Hand-over after the visit to a maker of radio test gear.

They need a fixed coaxial attenuator, 3 dB, to screw into a 50 ohm line. It protects instrument inputs, sets levels and damps reflections. They would take about 20,000 a year. It is a middle-priced accessory: cost counts, but a poor match or a worn contact comes back as a complaint.

**Electrical**
- Loss 3.0 ± 0.3 dB from DC to 4 GHz, VSWR at most 1.35.
- 2 W into either end, continuously, in still air from -40 to +40 C.
- Users will forget the far end, so it must survive an open or a short there at full power for a short while.

**Connections**
- Type N male at one end, Type N female at the other, to MIL-STD-348 and IEC 61169-16.
- Thread 5/8-24 UNEF; line bore 7.00 mm; centre conductor 3.04 mm; mating pin 1.651 mm.
- Female: bore 8.08 mm at the reference plane, rim about 9.1 mm ahead of that plane, socket tip 5.18 to 5.26 mm ahead of it.
- Male: pin shoulder 5.26 to 5.50 mm behind its plane.

**Handling**
- Fitted by hand, without twisting the cable or the instrument's centre contact. Nothing may come loose and get lost.
- The coupling must bear 1.36 N m.
- A hand on the cable can pull 100 N sideways at the free connector. That must not damage the attenuator.
- It is used on benches, in racks and sometimes outdoors, so the joint with the instrument must keep splashes out.

**Size**
- At most 65 mm long and 23 mm across, because neighbouring ports are close.
- Under 100 g, since it hangs from the port.

They want the loss and power marked where they can be read with the unit fitted.

---

I start with the heat, because it decides how big this thing is. At 2 W into 50 ohms, 10 V and 0.2 A come in and half the power stays inside. A case about 20 mm across and 56 mm long has roughly 0.0038 m² of surface. At 10 W/m²K, 1 W raises it by about 26 K, or to 66 C in a 40 C room. Fins would add diameter and turning time for a rise that the parts can live with, so the case stays plain. But metal at 66 C can burn a hand that stays on it to undo the nut, and with the far end open or shorted 1.5 W stays inside and makes it about 80 C. So the label is also to carry a hot-surface sign and say to switch off and let the case cool before undoing the nut; its print isn't in the model yet. The touch temperature is to be tested.

**The pad**

A pi network needs about 17.6 ohms in series and 292 ohms to ground at each end. Stock chips come close if each leg is two in parallel: 35.7 ohms gives 17.85, and 590 gives 295. With 50 ohms at the far end the input reads 50.3 ohms, and the loss is 3.01 dB.

One chip per leg would be cheaper, but the short circuit rules it out. With the output shorted, a matched 2 W source puts 5.04 V across the series leg, which is 5.04²/17.85 = 1.42 W. A single 1 W chip would be overloaded; two take 0.71 W each. In normal use they take 0.24 W each.

The chips sit on a card of low-loss FR4-type laminate, 15.8 x 12 x 0.8 mm, with a centre track and a ground strip along each long edge. The model still shows it bare. The two shunt chips at each end go one to each edge, which keeps the card symmetric, and either end can be the input.

**Getting ground and heat out of the card**

The card slides into two grooves in a brass carrier, 14.44 mm in diameter and 16 mm long. I could solder its edges, but heating that much brass to solder temperature would remelt the chip joints. Instead, an H-shaped phosphor bronze spring is wedged in under the card. It pushes the ground strips up against the ledges with an estimated 7 N. The ledges overlap the card by about 1.3 mm a side, and they put its mid-plane on the axis. Heat and return current leave by the same contact.

**Keeping users' hands off the card**

If the centre contacts were soldered to the card, every mating push and every bit of thermal growth would work those joints. So each contact has a well in its rear, holding a small spring and a plunger that presses on a brass cap on the card's end. The spring is 4.2 mm long when free and 2.7 mm when fitted. At 1.28 N/mm that gives 1.9 N. The cap's fork rests on the card's edge, so the solder carries current and not the push. A slanted tail on the plunger makes the spring push off centre and holds the plunger against the well's wall.

Each contact has a collar shut in between a PTFE insulator and a PTFE washer, which pass the mating force to the carrier and the bodies.

**Holding 50 ohms**

In air, 7.00 over 3.04 mm gives 60 ln(2.303) = 50 ohms. In PTFE the bore has to grow to 10 mm for the same value. Two short steps remain at each insulator. The 3.7 mm collar would fall to about 42 ohms if it were buried in PTFE, so I give it a 7 mm air recess, which brings it to about 54. The plunger's stem is high, at an estimated 80 ohms, but exposed for only about a millimetre. Both count in the VSWR test, as does the cap in its 9.5 mm cavity, at about 69 ohms in air.

**The case**

Two pieces would do: one end body bored out to hold the cartridge, and the other screwed into it. That saves a threaded joint, but the far insulator's seat would then lie 17 to 25 mm down the bore, and that seat sets a contact depth. I choose three: a female body, a male body and a threaded barrel. Both bodies have the same M18 x 1 spigot and the same seats, and each seat can be reached with a short tool.

The barrel is 17.8 mm long while the flanges stand 18.0 mm apart. The 0.2 mm left open at the female flange means that the bodies clamp the carrier, not the barrel. At 5 N m the clamp is about 5/(0.2 x 0.018) = 1.4 kN.

**The coupling**

The nut must turn while the body stands still. A lip rolled over after plating could hold it, but would risk cracking the nickel. I use a split ring of 0.8 mm square bronze wire, spanning a groove in the nut and one in the male body. At 1.36 N m the pull is 1.36/(0.2 x 0.0159) = 430 N. The ring bears on the nut over about 16.7 mm², so 26 MPa. The grooves are 0.9 mm wide, which leaves 0.2 mm of end play.

The male sleeve is a whole ring, as on precision Type N plugs: 7.0 mm inside and at most 8.00 mm outside over its nickel, so that it slides into a port of 8.08 mm. Four sprung fingers would grip the port's wall too, but a cable that rocks the joint can put the whole 430 N on one of them. That makes about 160 MPa at its root, and with an estimated 240 from being closed in a tight port it is more than this brass bears. The sleeve's end stops on the port's shoulder. That leaves 1.2 mm between head and port rim, filled by a 1.5 mm silicone gasket: 0.3 mm of squeeze, or 20%.

**Making it at 20,000 a year**

This is bar work. Bodies, barrel, nut and carrier are turned in free-cutting brass, the barrel and nut from tube. The carrier's grooves are broached straight through and it is silver plated; the others get nickel. Pin, socket, caps and plungers are turned from small rod and gold plated; the socket is phosphor bronze, because its fingers must spring, and its slots are 0.4 mm wide, sawn right across. Insulators and washers are turned PTFE. The ground spring is stamped, the gasket die-cut and the card etched and reflowed. Resistors are bought, and the contact springs are coiled in stainless wire and gold plated.

The lengths that set contact depths are held to ± 0.02 mm.

**Assembly**

Caps are soldered to the card, the card slides into the carrier, and the ground spring goes in under it. Each contact takes its spring and plunger, then its insulator and washer, and is pressed into its body. The barrel goes on the male body with thread locker, the cartridge drops in, and the female body clamps it. Gasket, ring and nut follow; the nut's 18.3 mm lead-in cone closes the ring. Last comes the label, which wraps 155 degrees of the barrel.

**Check against the brief**

- Loss: met at DC, 3.01 dB against 3.0 ± 0.3; series chips 5% high with shunt chips 5% low make it 3.16. Up to 4 GHz, to be tested.
- VSWR 1.35: to be tested. I estimate about 1.2 at 4 GHz.
- 2 W either way, -40 to +40 C: chip loads met, at most 0.24 W on a 1 W chip. Temperatures to be tested.
- Open or short: 0.71 W per chip is within the rating, but the chip temperature is to be tested. A lasting short at 40 C leaves no margin, so the buyer has to say how long it must be borne.
- Interface: thread 5/8-24, bore 7.00, conductor 3.04 and pin 1.65 mm, met. The female bore is 8.08 mm at its plane and the rim 9.15 mm ahead, met. The pin's shoulder is 5.34 to 5.46 mm back, met. The socket's tip is nominally 5.22 mm ahead, but three lengths at their limits make ± 0.06 against an allowed ± 0.04. That is missed at the extremes, so every unit is gauged until the three are held to about ± 0.013 mm each.
- Fitting by hand, with nothing loose: met. With the barrel held, the nut turns alone; the ring keeps it captive, and the gasket's 7.6 mm bore grips the 8 mm sleeve.
- 1.36 N m: met for the straight pull, which is highest at the sleeve's tip: 430 N over 9.3 mm², or 46 MPa, where this brass yields at about 124 even annealed.
- 100 N sideways: the case is met. At the male spigot's relief, 3.0 N m gives 16 MPa of bending on top of 27 from the clamp, about a third of that yield. The joint itself is not met: about 5 N m reaches the port's shoulder, and 430 N on an 8 mm sleeve holds only some 1.7 N m flat. It can rock until ring and thread take over, so heavy cables need support. Rocked onto the edge of the sleeve's whole ring, the 430 N makes about 120 MPa. The nut, now 16.2 mm on a 16.1 mm head, must guide the head more closely to take the moment, and the joint is then to be tested.
- Splashes: to be tested. A gasket at the end of its thickness tolerance in an extreme port may be squeezed only about 4%, so it must be made thicker or held to closer limits.
- Size: met, 56.1 mm of 65 with the nut fully forward, and 20.3 mm of 23 across.
- Mass: met, 88 g of 100.
- Marking: open until the print is drawn. The label stays in view behind the nut. Its print is to read along the axis, in rows: "3 dB" and "2 W", each 4 mm high, the hot-surface sign at 5 mm, and four lines on cooling at 2 mm each. With three gaps of 1 mm that takes 24 of the label's 27 mm round the barrel.
- Cost: not costed. The count of small turned parts is what I would look at first.

The socket is still open. An oversize 1.83 mm pin bends its fingers to about 420 MPa, which may leave a set in phosphor bronze. Beryllium copper would stand it better, at a higher price, and must replace the bronze unless its temper is shown to yield above 420 MPa. Wear over repeated mating is to be tested.

design.py (build123d, millimetres) builds the pieces and their assembly, and ends with product, the parts list, where each made piece names the folder of its shop programs. Its other words: bodies: what moves as one, the first standing still; joins: how the copies of a body hold; joints: a tree, each at 0 in the pose drawn; flexible: thin and springy; order: each copy with the way it comes from, and how far; show: about six seconds of the product at work; stands: false if it is held, hung or bolted down; mounted: what a wall, door or bench holds; in_place: wound, tied or threaded where it sits; yearly: how many are made in a year; spec: the ratings, loads, sizes and flows of such a product; tolerances: datums, sizes and fits that matter, by piece.

FILE: design.py
"""Fixed coaxial attenuator, 3 dB, 2 W, 50 ohm, DC to 4 GHz, Type N female to Type N male."""
from math import cos, pi, radians, sin, tan

from build123d import *


# Type N 50 ohm interface (MIL-STD-348, IEC 61169-16)
N_THREAD, N_PITCH = 15.875, 25.4 / 24  # 5/8-24 UNEF
LINE_BORE, LINE_D = 7.0, 3.04
PIN_D, SLEEVE_D = 1.65, 8.0  # the sleeve is whole and slides into a port: at most 8.00 over its nickel
PIN_SETBACK, SLEEVE_L = 5.4, 10.35
PORT_MOUTH, PORT_D, PORT_DEPTH = 8.6, 8.08, 9.15
SOCKET_AHEAD = 5.22
DEPTH_TOL = 0.02  # plus or minus, on each length that sets a depth of the interface
COUNTERBORE_D, COUNTERBORE_L = 16.3, 4.1

EDGE, SMALL_EDGE = 0.3, 0.1
SLIP, PRESS = 0.06, 0.1  # play of a sliding fit; interference of PTFE in brass

# Barrel, and the end that both bodies have in common
BARREL_D, SPAN = 20.0, 18.0  # SPAN lies between the two flanges
SEAM = 0.2  # stays open at the female flange, so that the bodies clamp the carrier and close the ground path
BARREL_L = SPAN - SEAM
FLANGE_D, FLANGE_L = 20.3, 2.4
SPIGOT_THREAD, SPIGOT_PITCH, SPIGOT_L = 18.0, 1.0, 8.0  # M18 x 1, tightened to 5 N m with thread locker
SPIGOT_RELIEF_D, SPIGOT_RELIEF_L, SPIGOT_LEAD = 16.6, 2.0, 0.7
CARRIER_SEAT, BEAD_SEAT = 14.5, 10.0

# Female body, measured from its rim
FEMALE_L = 18.4
NOSE_D, NOSE_L = 14.0, 1.3
THREAD_END, RELIEF_D, NECK_START, NECK_D = 5.4, 14.5, 7.6, 15.7

# Male body, measured from the seat of its flange
MALE_L = 18.6
HEAD_D = 16.1
GASKET_D, GASKET_BORE, GASKET_T = 14.4, 7.6, 1.5  # 40 Shore A; stretched on the sleeve, squeezed 0.3 by a port's rim

# Coupling nut, measured from its rear face, and its ring
NUT_D, NUT_L, NUT_GAP = 19.4, 16.7, 0.5
KNURL_D, KNURL_START, KNURL_END = 19.9, 1.7, 11.9
KNURL_TEETH, KNURL_ROWS, KNURL_HELIX = 64, 11, 30  # diamond knurl
KNURL_ROOT, KNURL_FLANK = 0.2, 60  # flat and half angle of a groove, along the axis
NUT_BORE, NUT_BORE_L, NUT_LEAD_D, NUT_LEAD_ANGLE = 16.2, 7.3, 18.3, 30  # the lead-in catches a ring that hangs in its groove
RING_D, RING_W, RING_T, RING_ARC = 16.9, 0.8, 0.8, 330  # a ring of square spring wire, greased
RING_FREE = -4  # degrees: coiled more open than it sits, so that it presses into the nut's groove
GROOVE_AT, GROOVE_W, NUT_GROOVE_D, HEAD_GROOVE_D = 2.6, 0.9, RING_D, 14.5

# Insulators and centre contacts, measured from the carrier's end
BEAD_D, BEAD_BORE, BEAD_L = BEAD_SEAT + PRESS, 3.0, 6.5  # 50 ohm in PTFE
KEEPER_BORE, KEEPER_T = 1.8, 0.6  # the insulator's floor keeps the plunger in its well
WASHER_T = 1.5  # a contact's collar is shut in between insulator and washer
RECESS_D, COLLAR_D, COLLAR_L = 7.0, 3.7, 0.6
GRIP_L = 5.0  # rolled knurl that keeps a contact from turning, drawn plain
WELL_D, WELL_MOUTH, WELL_END = 2.2, 2.4, 6.8  # takes spring and plunger
PIN_L, POINT_L, POINT_D = 5.15, 2.2, 0.4
SOCKET_LIP, SOCKET_LIP_L = 1.5, 0.7
SOCKET_BORE, SOCKET_SLOT_L, SOCKET_MOUTH = 1.7, 8.0, 2.1  # the bore runs from the well to the lip
SLOT_W = 0.4

# Resistor cartridge
CARRIER_D, CARRIER_L, CAVITY_D = CARRIER_SEAT - SLIP, 16.0, 9.5
TRACK_W, TRACK_H = 12.2, 2.4  # the two grooves for card and spring, so deep that the spring's bar passes under a cap
CARD_W, CARD_T = 12.0, 0.8
CARD_L = CARRIER_L - 0.2  # its corners stop on the two bodies
SERIES_OHMS, SHUNT_OHMS = 35.7, 590
CAP_D, CAP_WEB, FORK_L, FORK_W = 3.0, 1.0, 1.8, 0.9  # the fork's floor takes the spring's push to the card
NOTCH_W, NOTCH_FLOOR = CAP_D + 0.1, 6.8  # a notch in each end of the card centres its cap
NOTCH_R, NOTCH_INSET = 0.5, 0.3  # reliefs in the notch's corners
LEAF_T, LEAF_W, LEAF_FLAT, LEAF_SKID = 0.25, 3.0, 3.0, 0.8
LEAF_BAR, LEAF_CORNER, LEAF_PILOT = 2.5, 0.25, 1.5
LEAF_R, LEAF_ANGLE, LEAF_FREE = 0.5, 15, 3.5  # the arms are bent further than they sit, and press with 7 N in all
PLUNGER_D, PLUNGER_L = WELL_D - SLIP, 4.3
STEM_D, STEM_L = 1.6, 1.3  # passes the insulator's floor and butts on the cap, with 0.5 of stroke to spare
TAIL_ANGLE, TAIL_LAND = 15, 0.3  # the spring bears off centre and cocks the plunger against the well's wall
SPRING_D, SPRING_WIRE, SPRING_COILS, SPRING_FREE = 2.0, 0.25, 5, 4.2  # 1.9 N as fitted

# Label; its angles run from the front (-y) over the top
LABEL_W, LABEL_T, LABEL_R, LABEL_START = 12.7, 0.1, 1.2, -24
LABEL_WRAP = 155

# Worked-out sizes; x runs along the axis from the female rim
AXIS_Z = FLANGE_D / 2
MIDDLE_X = FEMALE_L + SPAN / 2
MALE_X = FEMALE_L + SPAN
NUT_X = MALE_X + FLANGE_L + NUT_GAP
KNURL_PITCH = pi * KNURL_D / KNURL_TEETH / tan(radians(KNURL_HELIX))  # along the axis
KNURL_MIDDLE = (KNURL_START + KNURL_END) / 2
HEAD_L = MALE_L - SLEEVE_L
HEAD_GROOVE_AT = FLANGE_L + NUT_GAP + GROOVE_AT
FLOOR = (SPAN - CARRIER_L) / 2  # from a flange's seat to the carrier's end
SEAT_END = BEAD_L + WASHER_T - FLOOR
SHANK_START = KEEPER_T + SMALL_EDGE
PIN_SHOULDER = FLOOR + MALE_L - PIN_SETBACK
SOCKET_L = FLOOR + FEMALE_L - PORT_DEPTH + SOCKET_AHEAD
TRACK_DROP = (TRACK_H - CARD_T) / 2  # puts the card on the axis when it lies on the upper ledges
LEAF_H = TRACK_H - CARD_T
LEAF_ARM = (LEAF_H - LEAF_T - (2 * LEAF_R + LEAF_T) * (1 - cos(radians(LEAF_ANGLE)))) / sin(radians(LEAF_ANGLE))
CAP_FACE = NOTCH_FLOOR + CAP_WEB
SPRING_START = CAP_FACE + PLUNGER_L
SPRING_L = CARRIER_L / 2 + WELL_END - SPRING_START

# Turned profiles as (diameter, z). A body has z = 0 on its flange's seat, and +z toward its mating face.
SPIGOT = [(SPIGOT_THREAD - 2 * SPIGOT_LEAD, -SPIGOT_L), (SPIGOT_THREAD, SPIGOT_LEAD - SPIGOT_L), (SPIGOT_THREAD, 0),
          (FLANGE_D - 2 * SMALL_EDGE, 0), (FLANGE_D, SMALL_EDGE)]
SEATS = [(CARRIER_SEAT + 2 * EDGE, -SPIGOT_L), (CARRIER_SEAT, EDGE - SPIGOT_L), (CARRIER_SEAT, -FLOOR),
         (BEAD_SEAT + EDGE, -FLOOR), (BEAD_SEAT, EDGE - FLOOR), (BEAD_SEAT, SEAT_END), (LINE_BORE, SEAT_END)]
FLANGE = [(FLANGE_D, FLANGE_L - EDGE), (FLANGE_D - 2 * EDGE, FLANGE_L)]
RELIEF = [(d, FEMALE_L - z) for d, z in [
    (NECK_D, NECK_START), (RELIEF_D, NECK_START - (NECK_D - RELIEF_D) / 2),
    (RELIEF_D, THREAD_END + (N_THREAD - RELIEF_D) / 2), (N_THREAD, THREAD_END)]]
NOSE = [(d, FEMALE_L - z) for d, z in [
    (N_THREAD, NOSE_L + (N_THREAD - NOSE_D) / 2), (NOSE_D, NOSE_L), (NOSE_D, EDGE), (NOSE_D - 2 * EDGE, 0)]]
PORT = [(LINE_BORE, FEMALE_L - PORT_DEPTH), (PORT_D, FEMALE_L - PORT_DEPTH),
        (PORT_MOUTH, FEMALE_L - EDGE), (PORT_MOUTH + 2 * EDGE, FEMALE_L)]
HEAD = [(HEAD_D, FLANGE_L), (HEAD_D, HEAD_L - 2 * EDGE), (HEAD_D - 4 * EDGE, HEAD_L), (SLEEVE_D, HEAD_L)]
SLEEVE_END = [(SLEEVE_D, MALE_L - SMALL_EDGE), (SLEEVE_D - 2 * SMALL_EDGE, MALE_L)]
NUT_OUTSIDE = [(NUT_D - 2 * EDGE, 0), (NUT_D, EDGE), (NUT_D, NUT_L - EDGE), (NUT_D - 2 * EDGE, NUT_L)]
NUT_REAR = [(NUT_LEAD_D, 0), (NUT_BORE, (NUT_LEAD_D - NUT_BORE) / 2 / tan(radians(NUT_LEAD_ANGLE))),
            (NUT_BORE, NUT_BORE_L - (NUT_BORE - N_THREAD) / 2), (N_THREAD, NUT_BORE_L)]
NUT_FRONT = [(N_THREAD, NUT_L - COUNTERBORE_L), (COUNTERBORE_D, NUT_L - COUNTERBORE_L + (COUNTERBORE_D - N_THREAD) / 2),
             (COUNTERBORE_D, NUT_L - SMALL_EDGE), (COUNTERBORE_D + 2 * SMALL_EDGE, NUT_L)]
SHANK = [(LINE_D - 2 * SMALL_EDGE, SHANK_START), (LINE_D, SHANK_START + EDGE), (LINE_D, BEAD_L - COLLAR_L), (COLLAR_D, BEAD_L - COLLAR_L)]
WELL = [(WELL_MOUTH, SHANK_START), (WELL_D, SHANK_START + (WELL_MOUTH - WELL_D) / 2), (WELL_D, WELL_END)]
COLLAR = [(COLLAR_D, BEAD_L), (LINE_D, BEAD_L)]
PIN_END = [(LINE_D, PIN_SHOULDER), (PIN_D, PIN_SHOULDER), (PIN_D, PIN_SHOULDER + PIN_L - POINT_L), (POINT_D, PIN_SHOULDER + PIN_L)]
SOCKET_END = [(LINE_D, SOCKET_L - SMALL_EDGE), (LINE_D - 2 * SMALL_EDGE, SOCKET_L)]
BEAD = [(BEAD_D, 0), (BEAD_D, BEAD_L - EDGE), (BEAD_D - EDGE, BEAD_L)]
WASHER = [(BEAD_D, 0), (BEAD_D, WASHER_T - EDGE), (BEAD_D - 2 * EDGE, WASHER_T)]
CAP = [(CAP_D - 2 * SMALL_EDGE, -FORK_L), (CAP_D, SMALL_EDGE - FORK_L), (CAP_D, CAP_WEB)]
PLUNGER = [(STEM_D - 2 * EDGE, 0), (STEM_D, EDGE), (STEM_D, STEM_L), (PLUNGER_D, STEM_L), (PLUNGER_D, PLUNGER_L)]

ON_END = (Align.CENTER, Align.CENTER, Align.MIN)


def half_section(profile, mode=Mode.ADD):
    """The area between a profile and the axis."""
    Polygon((0, profile[0][1]), *[(d / 2, z) for d, z in profile], (0, profile[-1][1]), align=None, mode=mode)


def groove(inner_d, outer_d, z, width):
    """Takes a square groove out of a half section."""
    with Locations((inner_d / 2, z)):
        Rectangle((outer_d - inner_d) / 2, width, align=Align.MIN, mode=Mode.SUBTRACT)


def cross_slots(z, depth):
    """Two saw cuts that leave four fingers at the end z."""
    with Locations((0, 0, z - depth)), PolarLocations(0, 2, angular_range=180):
        Box(FLANGE_D, SLOT_W, depth, align=ON_END, mode=Mode.SUBTRACT)


def make_barrel():
    with BuildPart() as barrel:
        Cylinder(BARREL_D / 2, BARREL_L, align=ON_END)
        chamfer(barrel.edges().filter_by(GeomType.CIRCLE), SMALL_EDGE)
        Hole(SPIGOT_THREAD / 2)
    return barrel.part


def make_female_body():
    with BuildPart() as body:
        with BuildSketch(Plane.XZ):
            half_section([*SPIGOT, *FLANGE, (NECK_D, FLANGE_L), *RELIEF, *NOSE])
            half_section([*SEATS, *PORT], Mode.SUBTRACT)
            groove(SPIGOT_RELIEF_D, FLANGE_D, -SPIGOT_RELIEF_L, SPIGOT_RELIEF_L)
        revolve()
    return body.part


def make_male_body():
    with BuildPart() as body:
        with BuildSketch(Plane.XZ):
            half_section([*SPIGOT, *FLANGE, *HEAD, *SLEEVE_END])
            half_section([*SEATS, (LINE_BORE, MALE_L)], Mode.SUBTRACT)
            groove(SPIGOT_RELIEF_D, FLANGE_D, -SPIGOT_RELIEF_L, SPIGOT_RELIEF_L)
            groove(HEAD_GROOVE_D, FLANGE_D, HEAD_GROOVE_AT, GROOVE_W)
        revolve()
    return body.part


def knurl_tooth():
    """One diamond, standing on the nut at +x: what a right-hand and a left-hand ridge have in common."""
    across, height = sin(radians(KNURL_HELIX)), (KNURL_D - NUT_D) / 2
    foot = (KNURL_PITCH - KNURL_ROOT) / 2 * across
    top = foot - height * tan(radians(KNURL_FLANK)) * across
    with BuildPart() as tooth:
        for hand, mode in ((1, Mode.ADD), (-1, Mode.INTERSECT)):
            with BuildSketch(Plane.XY.rotated((hand * KNURL_HELIX, 0, 0))):
                half = [(NUT_D / 2 - 0.02, foot), (KNURL_D / 2, top)]
                Polygon(*[(x, -y) for x, y in half], *half[::-1], align=None)
            extrude(amount=KNURL_PITCH, both=True, mode=mode)
    return tooth.part


def make_coupling_nut():
    tooth = knurl_tooth()
    rows = [Location((0, 0, KNURL_MIDDLE + (row - KNURL_ROWS // 2) * KNURL_PITCH / 2), row % 2 * 180 / KNURL_TEETH) for row in range(KNURL_ROWS)]
    with BuildPart() as nut:
        with BuildSketch(Plane.XZ):
            half_section(NUT_OUTSIDE)
            half_section([*NUT_REAR, *NUT_FRONT], Mode.SUBTRACT)
            groove(N_THREAD, NUT_GROOVE_D, GROOVE_AT, GROOVE_W)
        revolve()
        with Locations(*rows), PolarLocations(0, KNURL_TEETH):
            add(tooth)
    return nut.part


def make_retaining_ring():
    with BuildPart() as ring:
        with BuildSketch(Plane.XZ), Locations((RING_D / 2, 0)):
            Rectangle(RING_W, RING_T, align=(Align.MAX, Align.MIN))
        revolve(revolution_arc=RING_ARC)
    return ring.part


def make_gasket():
    with BuildPart() as gasket:
        Cylinder(GASKET_D / 2, GASKET_T, align=ON_END)
        Hole(GASKET_BORE / 2)
    return gasket.part


def make_insulator():
    with BuildPart() as bead:
        with BuildSketch(Plane.XZ):
            half_section(BEAD)
        revolve()
        with Locations((0, 0, BEAD_L)):
            CounterBoreHole(BEAD_BORE / 2, RECESS_D / 2, COLLAR_L, BEAD_L - KEEPER_T)
        Hole(KEEPER_BORE / 2)
    return bead.part


def make_insulating_washer():
    with BuildPart() as washer:
        with BuildSketch(Plane.XZ):
            half_section(WASHER)
        revolve()
        Hole(BEAD_BORE / 2)
    return washer.part


def make_centre_pin():
    with BuildPart() as pin:
        with BuildSketch(Plane.XZ):
            half_section([*SHANK, *COLLAR, *PIN_END])
            half_section(WELL, Mode.SUBTRACT)
        revolve()
    return pin.part


def make_centre_socket():
    with BuildPart() as socket:
        with BuildSketch(Plane.XZ):
            half_section([*SHANK, *COLLAR, *SOCKET_END])
            half_section(WELL, Mode.SUBTRACT)
        revolve()
        Cylinder(SOCKET_BORE / 2, SOCKET_L - SOCKET_LIP_L, align=ON_END, mode=Mode.SUBTRACT)
        with Locations((0, 0, SOCKET_L)):
            CounterSinkHole(SOCKET_LIP / 2, SOCKET_MOUTH / 2, counter_sink_angle=90)
        cross_slots(SOCKET_L, SOCKET_SLOT_L)
    return socket.part


def make_contact_cap():
    with BuildPart() as cap:
        with BuildSketch(Plane.XZ):
            half_section(CAP)
        revolve()
        with Locations((0, 0, -FORK_L)):
            Box(FORK_W, 2 * CAP_D, FORK_L, align=ON_END, mode=Mode.SUBTRACT)
    return cap.part


def make_plunger():
    with BuildPart() as plunger:
        with BuildSketch(Plane.XZ):
            half_section(PLUNGER)
        revolve()
        split(bisect_by=Plane(Location((TAIL_LAND - PLUNGER_D / 2, 0, PLUNGER_L), (0, TAIL_ANGLE, 0))), keep=Keep.BOTTOM)
    return plunger.part


def make_contact_spring():
    with BuildPart() as spring:
        Cylinder(SPRING_D / 2, SPRING_L, align=ON_END)
        Hole(SPRING_D / 2 - SPRING_WIRE)
    return spring.part


def make_card_carrier():
    with BuildPart() as carrier:
        Cylinder(CARRIER_D / 2, CARRIER_L, align=ON_END)
        chamfer(carrier.edges().filter_by(GeomType.CIRCLE), EDGE)
        Hole(CAVITY_D / 2)
        with Locations((TRACK_DROP, 0)):
            Box(TRACK_H, TRACK_W, CARRIER_L, align=ON_END, mode=Mode.SUBTRACT)
    return carrier.part


def make_resistor_card():
    with BuildPart() as card:
        with BuildSketch():
            Rectangle(CARD_L, CARD_W)
            with PolarLocations(NOTCH_FLOOR, 2):
                Rectangle(CARD_L, NOTCH_W, align=(Align.MIN, Align.CENTER), mode=Mode.SUBTRACT)
            with GridLocations(2 * (NOTCH_FLOOR + NOTCH_INSET), NOTCH_W - 2 * NOTCH_INSET, 2, 2):
                Circle(NOTCH_R, mode=Mode.SUBTRACT)
        extrude(amount=CARD_T)
    return card.part


def make_ground_spring():
    """An H of strip, wedged in under the card: the bar rides on the grooves' floors, and four arms rise to skids on the card's ground."""
    with BuildPart() as leaf:
        with BuildSketch(Plane.XZ):
            with BuildLine():
                flat = Line((0, 0), (LEAF_FLAT / 2, 0))
                knee = JernArc(flat @ 1, flat % 1, LEAF_R + LEAF_T, LEAF_ANGLE)
                arm = PolarLine(knee @ 1, LEAF_ARM, LEAF_ANGLE)
                crest = JernArc(arm @ 1, arm % 1, LEAF_R, -2 * LEAF_ANGLE)
                PolarLine(crest @ 1, LEAF_SKID, -LEAF_ANGLE)
                offset(amount=LEAF_T, side=Side.LEFT)
            make_face()
            mirror(about=Plane.YZ)
        extrude(amount=CARD_W / 2, both=True)
        with BuildSketch():
            with GridLocations(LEAF_BAR + CARRIER_L, 0, 2, 1):
                RectangleRounded(CARRIER_L, CARD_W - 2 * LEAF_W, LEAF_CORNER)
            Circle(LEAF_PILOT / 2)
        extrude(amount=TRACK_H, both=True, mode=Mode.SUBTRACT)
    return leaf.part


def make_label():
    with BuildPart() as label:
        with BuildSketch(Plane.XZ), Locations((BARREL_D / 2, 0)):
            Rectangle(LABEL_T, LABEL_W, align=(Align.MIN, Align.CENTER))
        revolve(revolution_arc=LABEL_WRAP)
        fillet(label.edges().sort_by(SortBy.LENGTH)[:4], LABEL_R)
    return label.part


def on_axis(x, way=1, roll=0):
    """Lays a piece's z along the product's axis: way 1 toward the male end, -1 toward the female."""
    return Location((x, 0, AXIS_Z)) * Rot(roll, 0, 0) * Rot(0, 90 * way, 0)


if __name__ == "__main__":
    insulator, washer = make_insulator(), make_insulating_washer()
    cap, plunger, spring = make_contact_cap(), make_plunger(), make_contact_spring()
    assembly = Compound(children=[
        on_axis(FEMALE_L + SEAM) * make_barrel(),  # Barrel-1
        on_axis(FEMALE_L, -1) * make_female_body(),  # Female body-1
        on_axis(MALE_X) * make_male_body(),  # Male body-1
        on_axis(NUT_X) * make_coupling_nut(),  # Coupling nut-1
        on_axis(NUT_X + GROOVE_AT + (GROOVE_W - RING_T) / 2) * make_retaining_ring(),  # Retaining ring-1
        on_axis(MALE_X + HEAD_L) * make_gasket(),  # Gasket-1
        *[on_axis(MIDDLE_X + way * CARRIER_L / 2, way) * insulator for way in (-1, 1)],  # Insulator
        *[on_axis(MIDDLE_X + way * (CARRIER_L / 2 + BEAD_L), way) * washer for way in (-1, 1)],  # Insulating washer
        on_axis(MIDDLE_X - CARRIER_L / 2, -1) * make_centre_socket(),  # Centre socket-1
        on_axis(MIDDLE_X + CARRIER_L / 2) * make_centre_pin(),  # Centre pin-1
        on_axis(MIDDLE_X - CARRIER_L / 2) * make_card_carrier(),  # Card carrier-1
        Location((MIDDLE_X, 0, AXIS_Z - CARD_T / 2)) * make_resistor_card(),  # Resistor card-1
        Location((MIDDLE_X, 0, AXIS_Z - CARD_T / 2 - LEAF_H)) * make_ground_spring(),  # Ground spring-1
        *[on_axis(MIDDLE_X + way * NOTCH_FLOOR, way) * cap for way in (-1, 1)],  # Contact cap
        *[on_axis(MIDDLE_X + way * CAP_FACE, way) * plunger for way in (-1, 1)],  # Plunger
        *[on_axis(MIDDLE_X + way * SPRING_START, way) * spring for way in (-1, 1)],  # Contact spring
        on_axis(MIDDLE_X, 1, -90 - LABEL_START - LABEL_WRAP) * make_label(),  # Label-1
    ])


def thread(male, d, pitch, start, end):
    return {"male": male, "d": d, "pitch": pitch, "from": [0, 0, start], "to": [0, 0, end]}

def depths(*faces):
    """Holds ring faces, each given as (inner diameter, outer diameter, z), closely to the first one."""
    datum, *others = [[(inner + outer) / 4 * cos(pi / 4)] * 2 + [z] for inner, outer, z in faces]
    return {"datums": [datum], "features": [{"at": at, "place": DEPTH_TOL} for at in others]}


BRASS = "brass C360"
BRONZE = "phosphor bronze"

SPIGOT_THREADS = thread(True, SPIGOT_THREAD, SPIGOT_PITCH, -SPIGOT_L, -SPIGOT_RELIEF_L)
FROM_FEMALE, FROM_MALE = {"from": [-1, 0, 0], "travel": 30}, {"from": [1, 0, 0], "travel": 30}

product = {
    "name": "Coaxial attenuator, 3 dB, 2 W, Type N male to female",
    "yearly": 20000,
    "pieces": {
        "Barrel": {"folder": "barrel", "material": BRASS, "finish": "satin nickel",
                   "threads": [thread(False, SPIGOT_THREAD, SPIGOT_PITCH, 0, BARREL_L)]},
        "Female body": {"folder": "female_body", "material": BRASS, "finish": "nickel",
                        "threads": [SPIGOT_THREADS, thread(True, N_THREAD, N_PITCH, FEMALE_L - THREAD_END, FEMALE_L - NOSE_L)]},
        "Male body": {"folder": "male_body", "material": BRASS, "finish": "nickel", "threads": [SPIGOT_THREADS]},
        "Coupling nut": {"folder": "coupling_nut", "material": BRASS, "finish": "nickel",
                         "threads": [thread(False, N_THREAD, N_PITCH, NUT_BORE_L, NUT_L - COUNTERBORE_L)]},
        "Retaining ring": {"folder": "retaining_ring", "material": BRONZE, "finish": "bronze", "flexible": True},
        "Gasket": {"folder": "gasket", "material": "silicone", "finish": "#7a2418 rubber"},
        "Insulator": {"folder": "insulator", "material": "PTFE", "finish": "white plastic"},
        "Insulating washer": {"folder": "insulating_washer", "material": "PTFE", "finish": "white plastic"},
        "Centre socket": {"folder": "centre_socket", "material": BRONZE, "finish": "gold"},
        "Centre pin": {"folder": "centre_pin", "material": BRASS, "finish": "gold"},
        "Card carrier": {"folder": "card_carrier", "material": BRASS, "finish": "silver"},
        "Resistor card": {"folder": "resistor_card", "material": "FR4", "finish": "green"},  # its low-loss grade, permittivity 3.66
        "Ground spring": {"folder": "ground_spring", "material": BRONZE, "finish": "gold", "flexible": True},
        "Contact cap": {"folder": "contact_cap", "material": BRASS, "finish": "gold"},
        "Plunger": {"folder": "plunger", "material": BRASS, "finish": "gold"},
        "Contact spring": {"folder": "contact_spring", "material": "stainless steel 304", "finish": "gold"},
        "Label": {"folder": "label", "material": "PET", "finish": "white plastic", "flexible": True},
    },
    "bodies": {"case": ["Barrel-1"], "nut": ["Coupling nut-1", "Retaining ring-1"]},
    "joins": [
        ["Insulator-1", "Female body-1", "press"], ["Insulator-2", "Male body-1", "press"],
        ["Insulating washer-1", "Female body-1", "press"], ["Insulating washer-2", "Male body-1", "press"],
        ["Centre socket-1", "Insulator-1", "press"], ["Centre pin-1", "Insulator-2", "press"],
        ["Contact cap-1", "Resistor card-1", "solder"], ["Contact cap-2", "Resistor card-1", "solder"],
        ["Female body-1", "Barrel-1", "glue"], ["Male body-1", "Barrel-1", "glue"],  # thread locker in the M18 threads
        ["Gasket-1", "Male body-1", "press"],  # stretched over the sleeve
        ["Coupling nut-1", "Retaining ring-1", "snap"],
        ["Label-1", "Barrel-1", "glue"],
    ],
    # The nut also has 0.2 of end play; once mated, the friction of its thread on the port keeps it tight
    "joints": [{"name": "coupling", "type": "hinge", "on": "case", "moves": "nut", "at": [NUT_X, 0, AXIS_Z], "axis": [1, 0, 0]}],
    "order": [
        {"group": "card", "steps": [
            {"put": ["Resistor card-1"]}, {"put": ["Contact cap-1"], **FROM_FEMALE}, {"put": ["Contact cap-2"], **FROM_MALE}]},
        {"group": "cartridge", "steps": [
            {"put": ["Card carrier-1"]}, {"put": ["@card"], **FROM_FEMALE}, {"put": ["Ground spring-1"], **FROM_FEMALE}]},
        {"group": "socket", "steps": [
            {"put": ["Centre socket-1"]}, {"put": ["Contact spring-1"], **FROM_MALE}, {"put": ["Plunger-1"], **FROM_MALE},
            {"put": ["Insulator-1"], **FROM_MALE}, {"put": ["Insulating washer-1"], **FROM_FEMALE}]},
        {"group": "pin", "steps": [
            {"put": ["Centre pin-1"]}, {"put": ["Contact spring-2"], **FROM_FEMALE}, {"put": ["Plunger-2"], **FROM_FEMALE},
            {"put": ["Insulator-2"], **FROM_FEMALE}, {"put": ["Insulating washer-2"], **FROM_MALE}]},
        {"group": "female end", "steps": [{"put": ["Female body-1"]}, {"put": ["@socket"], **FROM_MALE}]},
        {"put": ["Male body-1"]},
        {"put": ["@pin"], **FROM_FEMALE},
        {"put": ["Barrel-1"], **FROM_FEMALE},
        {"put": ["@cartridge"], **FROM_FEMALE},
        {"put": ["@female end"], **FROM_FEMALE},  # tightened between collets on the neck and the bare head
        {"put": ["Gasket-1"], **FROM_MALE},
        {"put": ["Retaining ring-1"], "in_place": "opened"},  # sprung over the head into its groove
        {"put": ["Coupling nut-1"], **FROM_MALE},
        {"put": ["Label-1"], "from": [0, -0.6, 0.8], "travel": 20},  # put on flat and wrapped round
    ],
    "tolerances": {
        "Female body": depths((LINE_BORE, PORT_D, FEMALE_L - PORT_DEPTH), (LINE_BORE, BEAD_SEAT, SEAT_END), (PORT_MOUTH, NOSE_D, FEMALE_L)),
        "Male body": depths((LINE_BORE, SLEEVE_D, MALE_L), (LINE_BORE, BEAD_SEAT, SEAT_END), (SLEEVE_D, HEAD_D, HEAD_L)),
        "Insulating washer": depths((BEAD_BORE, BEAD_D, 0), (BEAD_BORE, BEAD_D, WASHER_T)),
        "Centre socket": depths((LINE_D, COLLAR_D, BEAD_L), (SOCKET_MOUTH, LINE_D, SOCKET_L)),
        "Centre pin": depths((LINE_D, COLLAR_D, BEAD_L), (PIN_D, LINE_D, PIN_SHOULDER)),
    },
    "stands": False, "mounted": ["Male body-1"],  # held by the port that it is screwed to; lying loose it rolls
    "show": [{"move": {"coupling": 1440}, "seconds": 3}, {"move": {"coupling": 0}, "seconds": 3}],
    "spec": {
        "size": [NUT_X + NUT_L, FLANGE_D, FLANGE_D], "grams": 88,
        "watts": 2, "volts": 10,  # the RF signal that comes in at either connector, not a supply
        "mates": [["Female body-1", "5/8-24"], ["Coupling nut-1", "5/8-24"]],
        "loads": [{"on": "Coupling nut-1", "newtons": 430, "way": [1, 0, 0]},  # the nut tightened to 1.36 N m
                  {"on": "Female body-1", "newtons": 100, "way": [0, 0, -1], "at": [THREAD_END, 0, AXIS_Z]}],  # a hand on the cable
    },
}
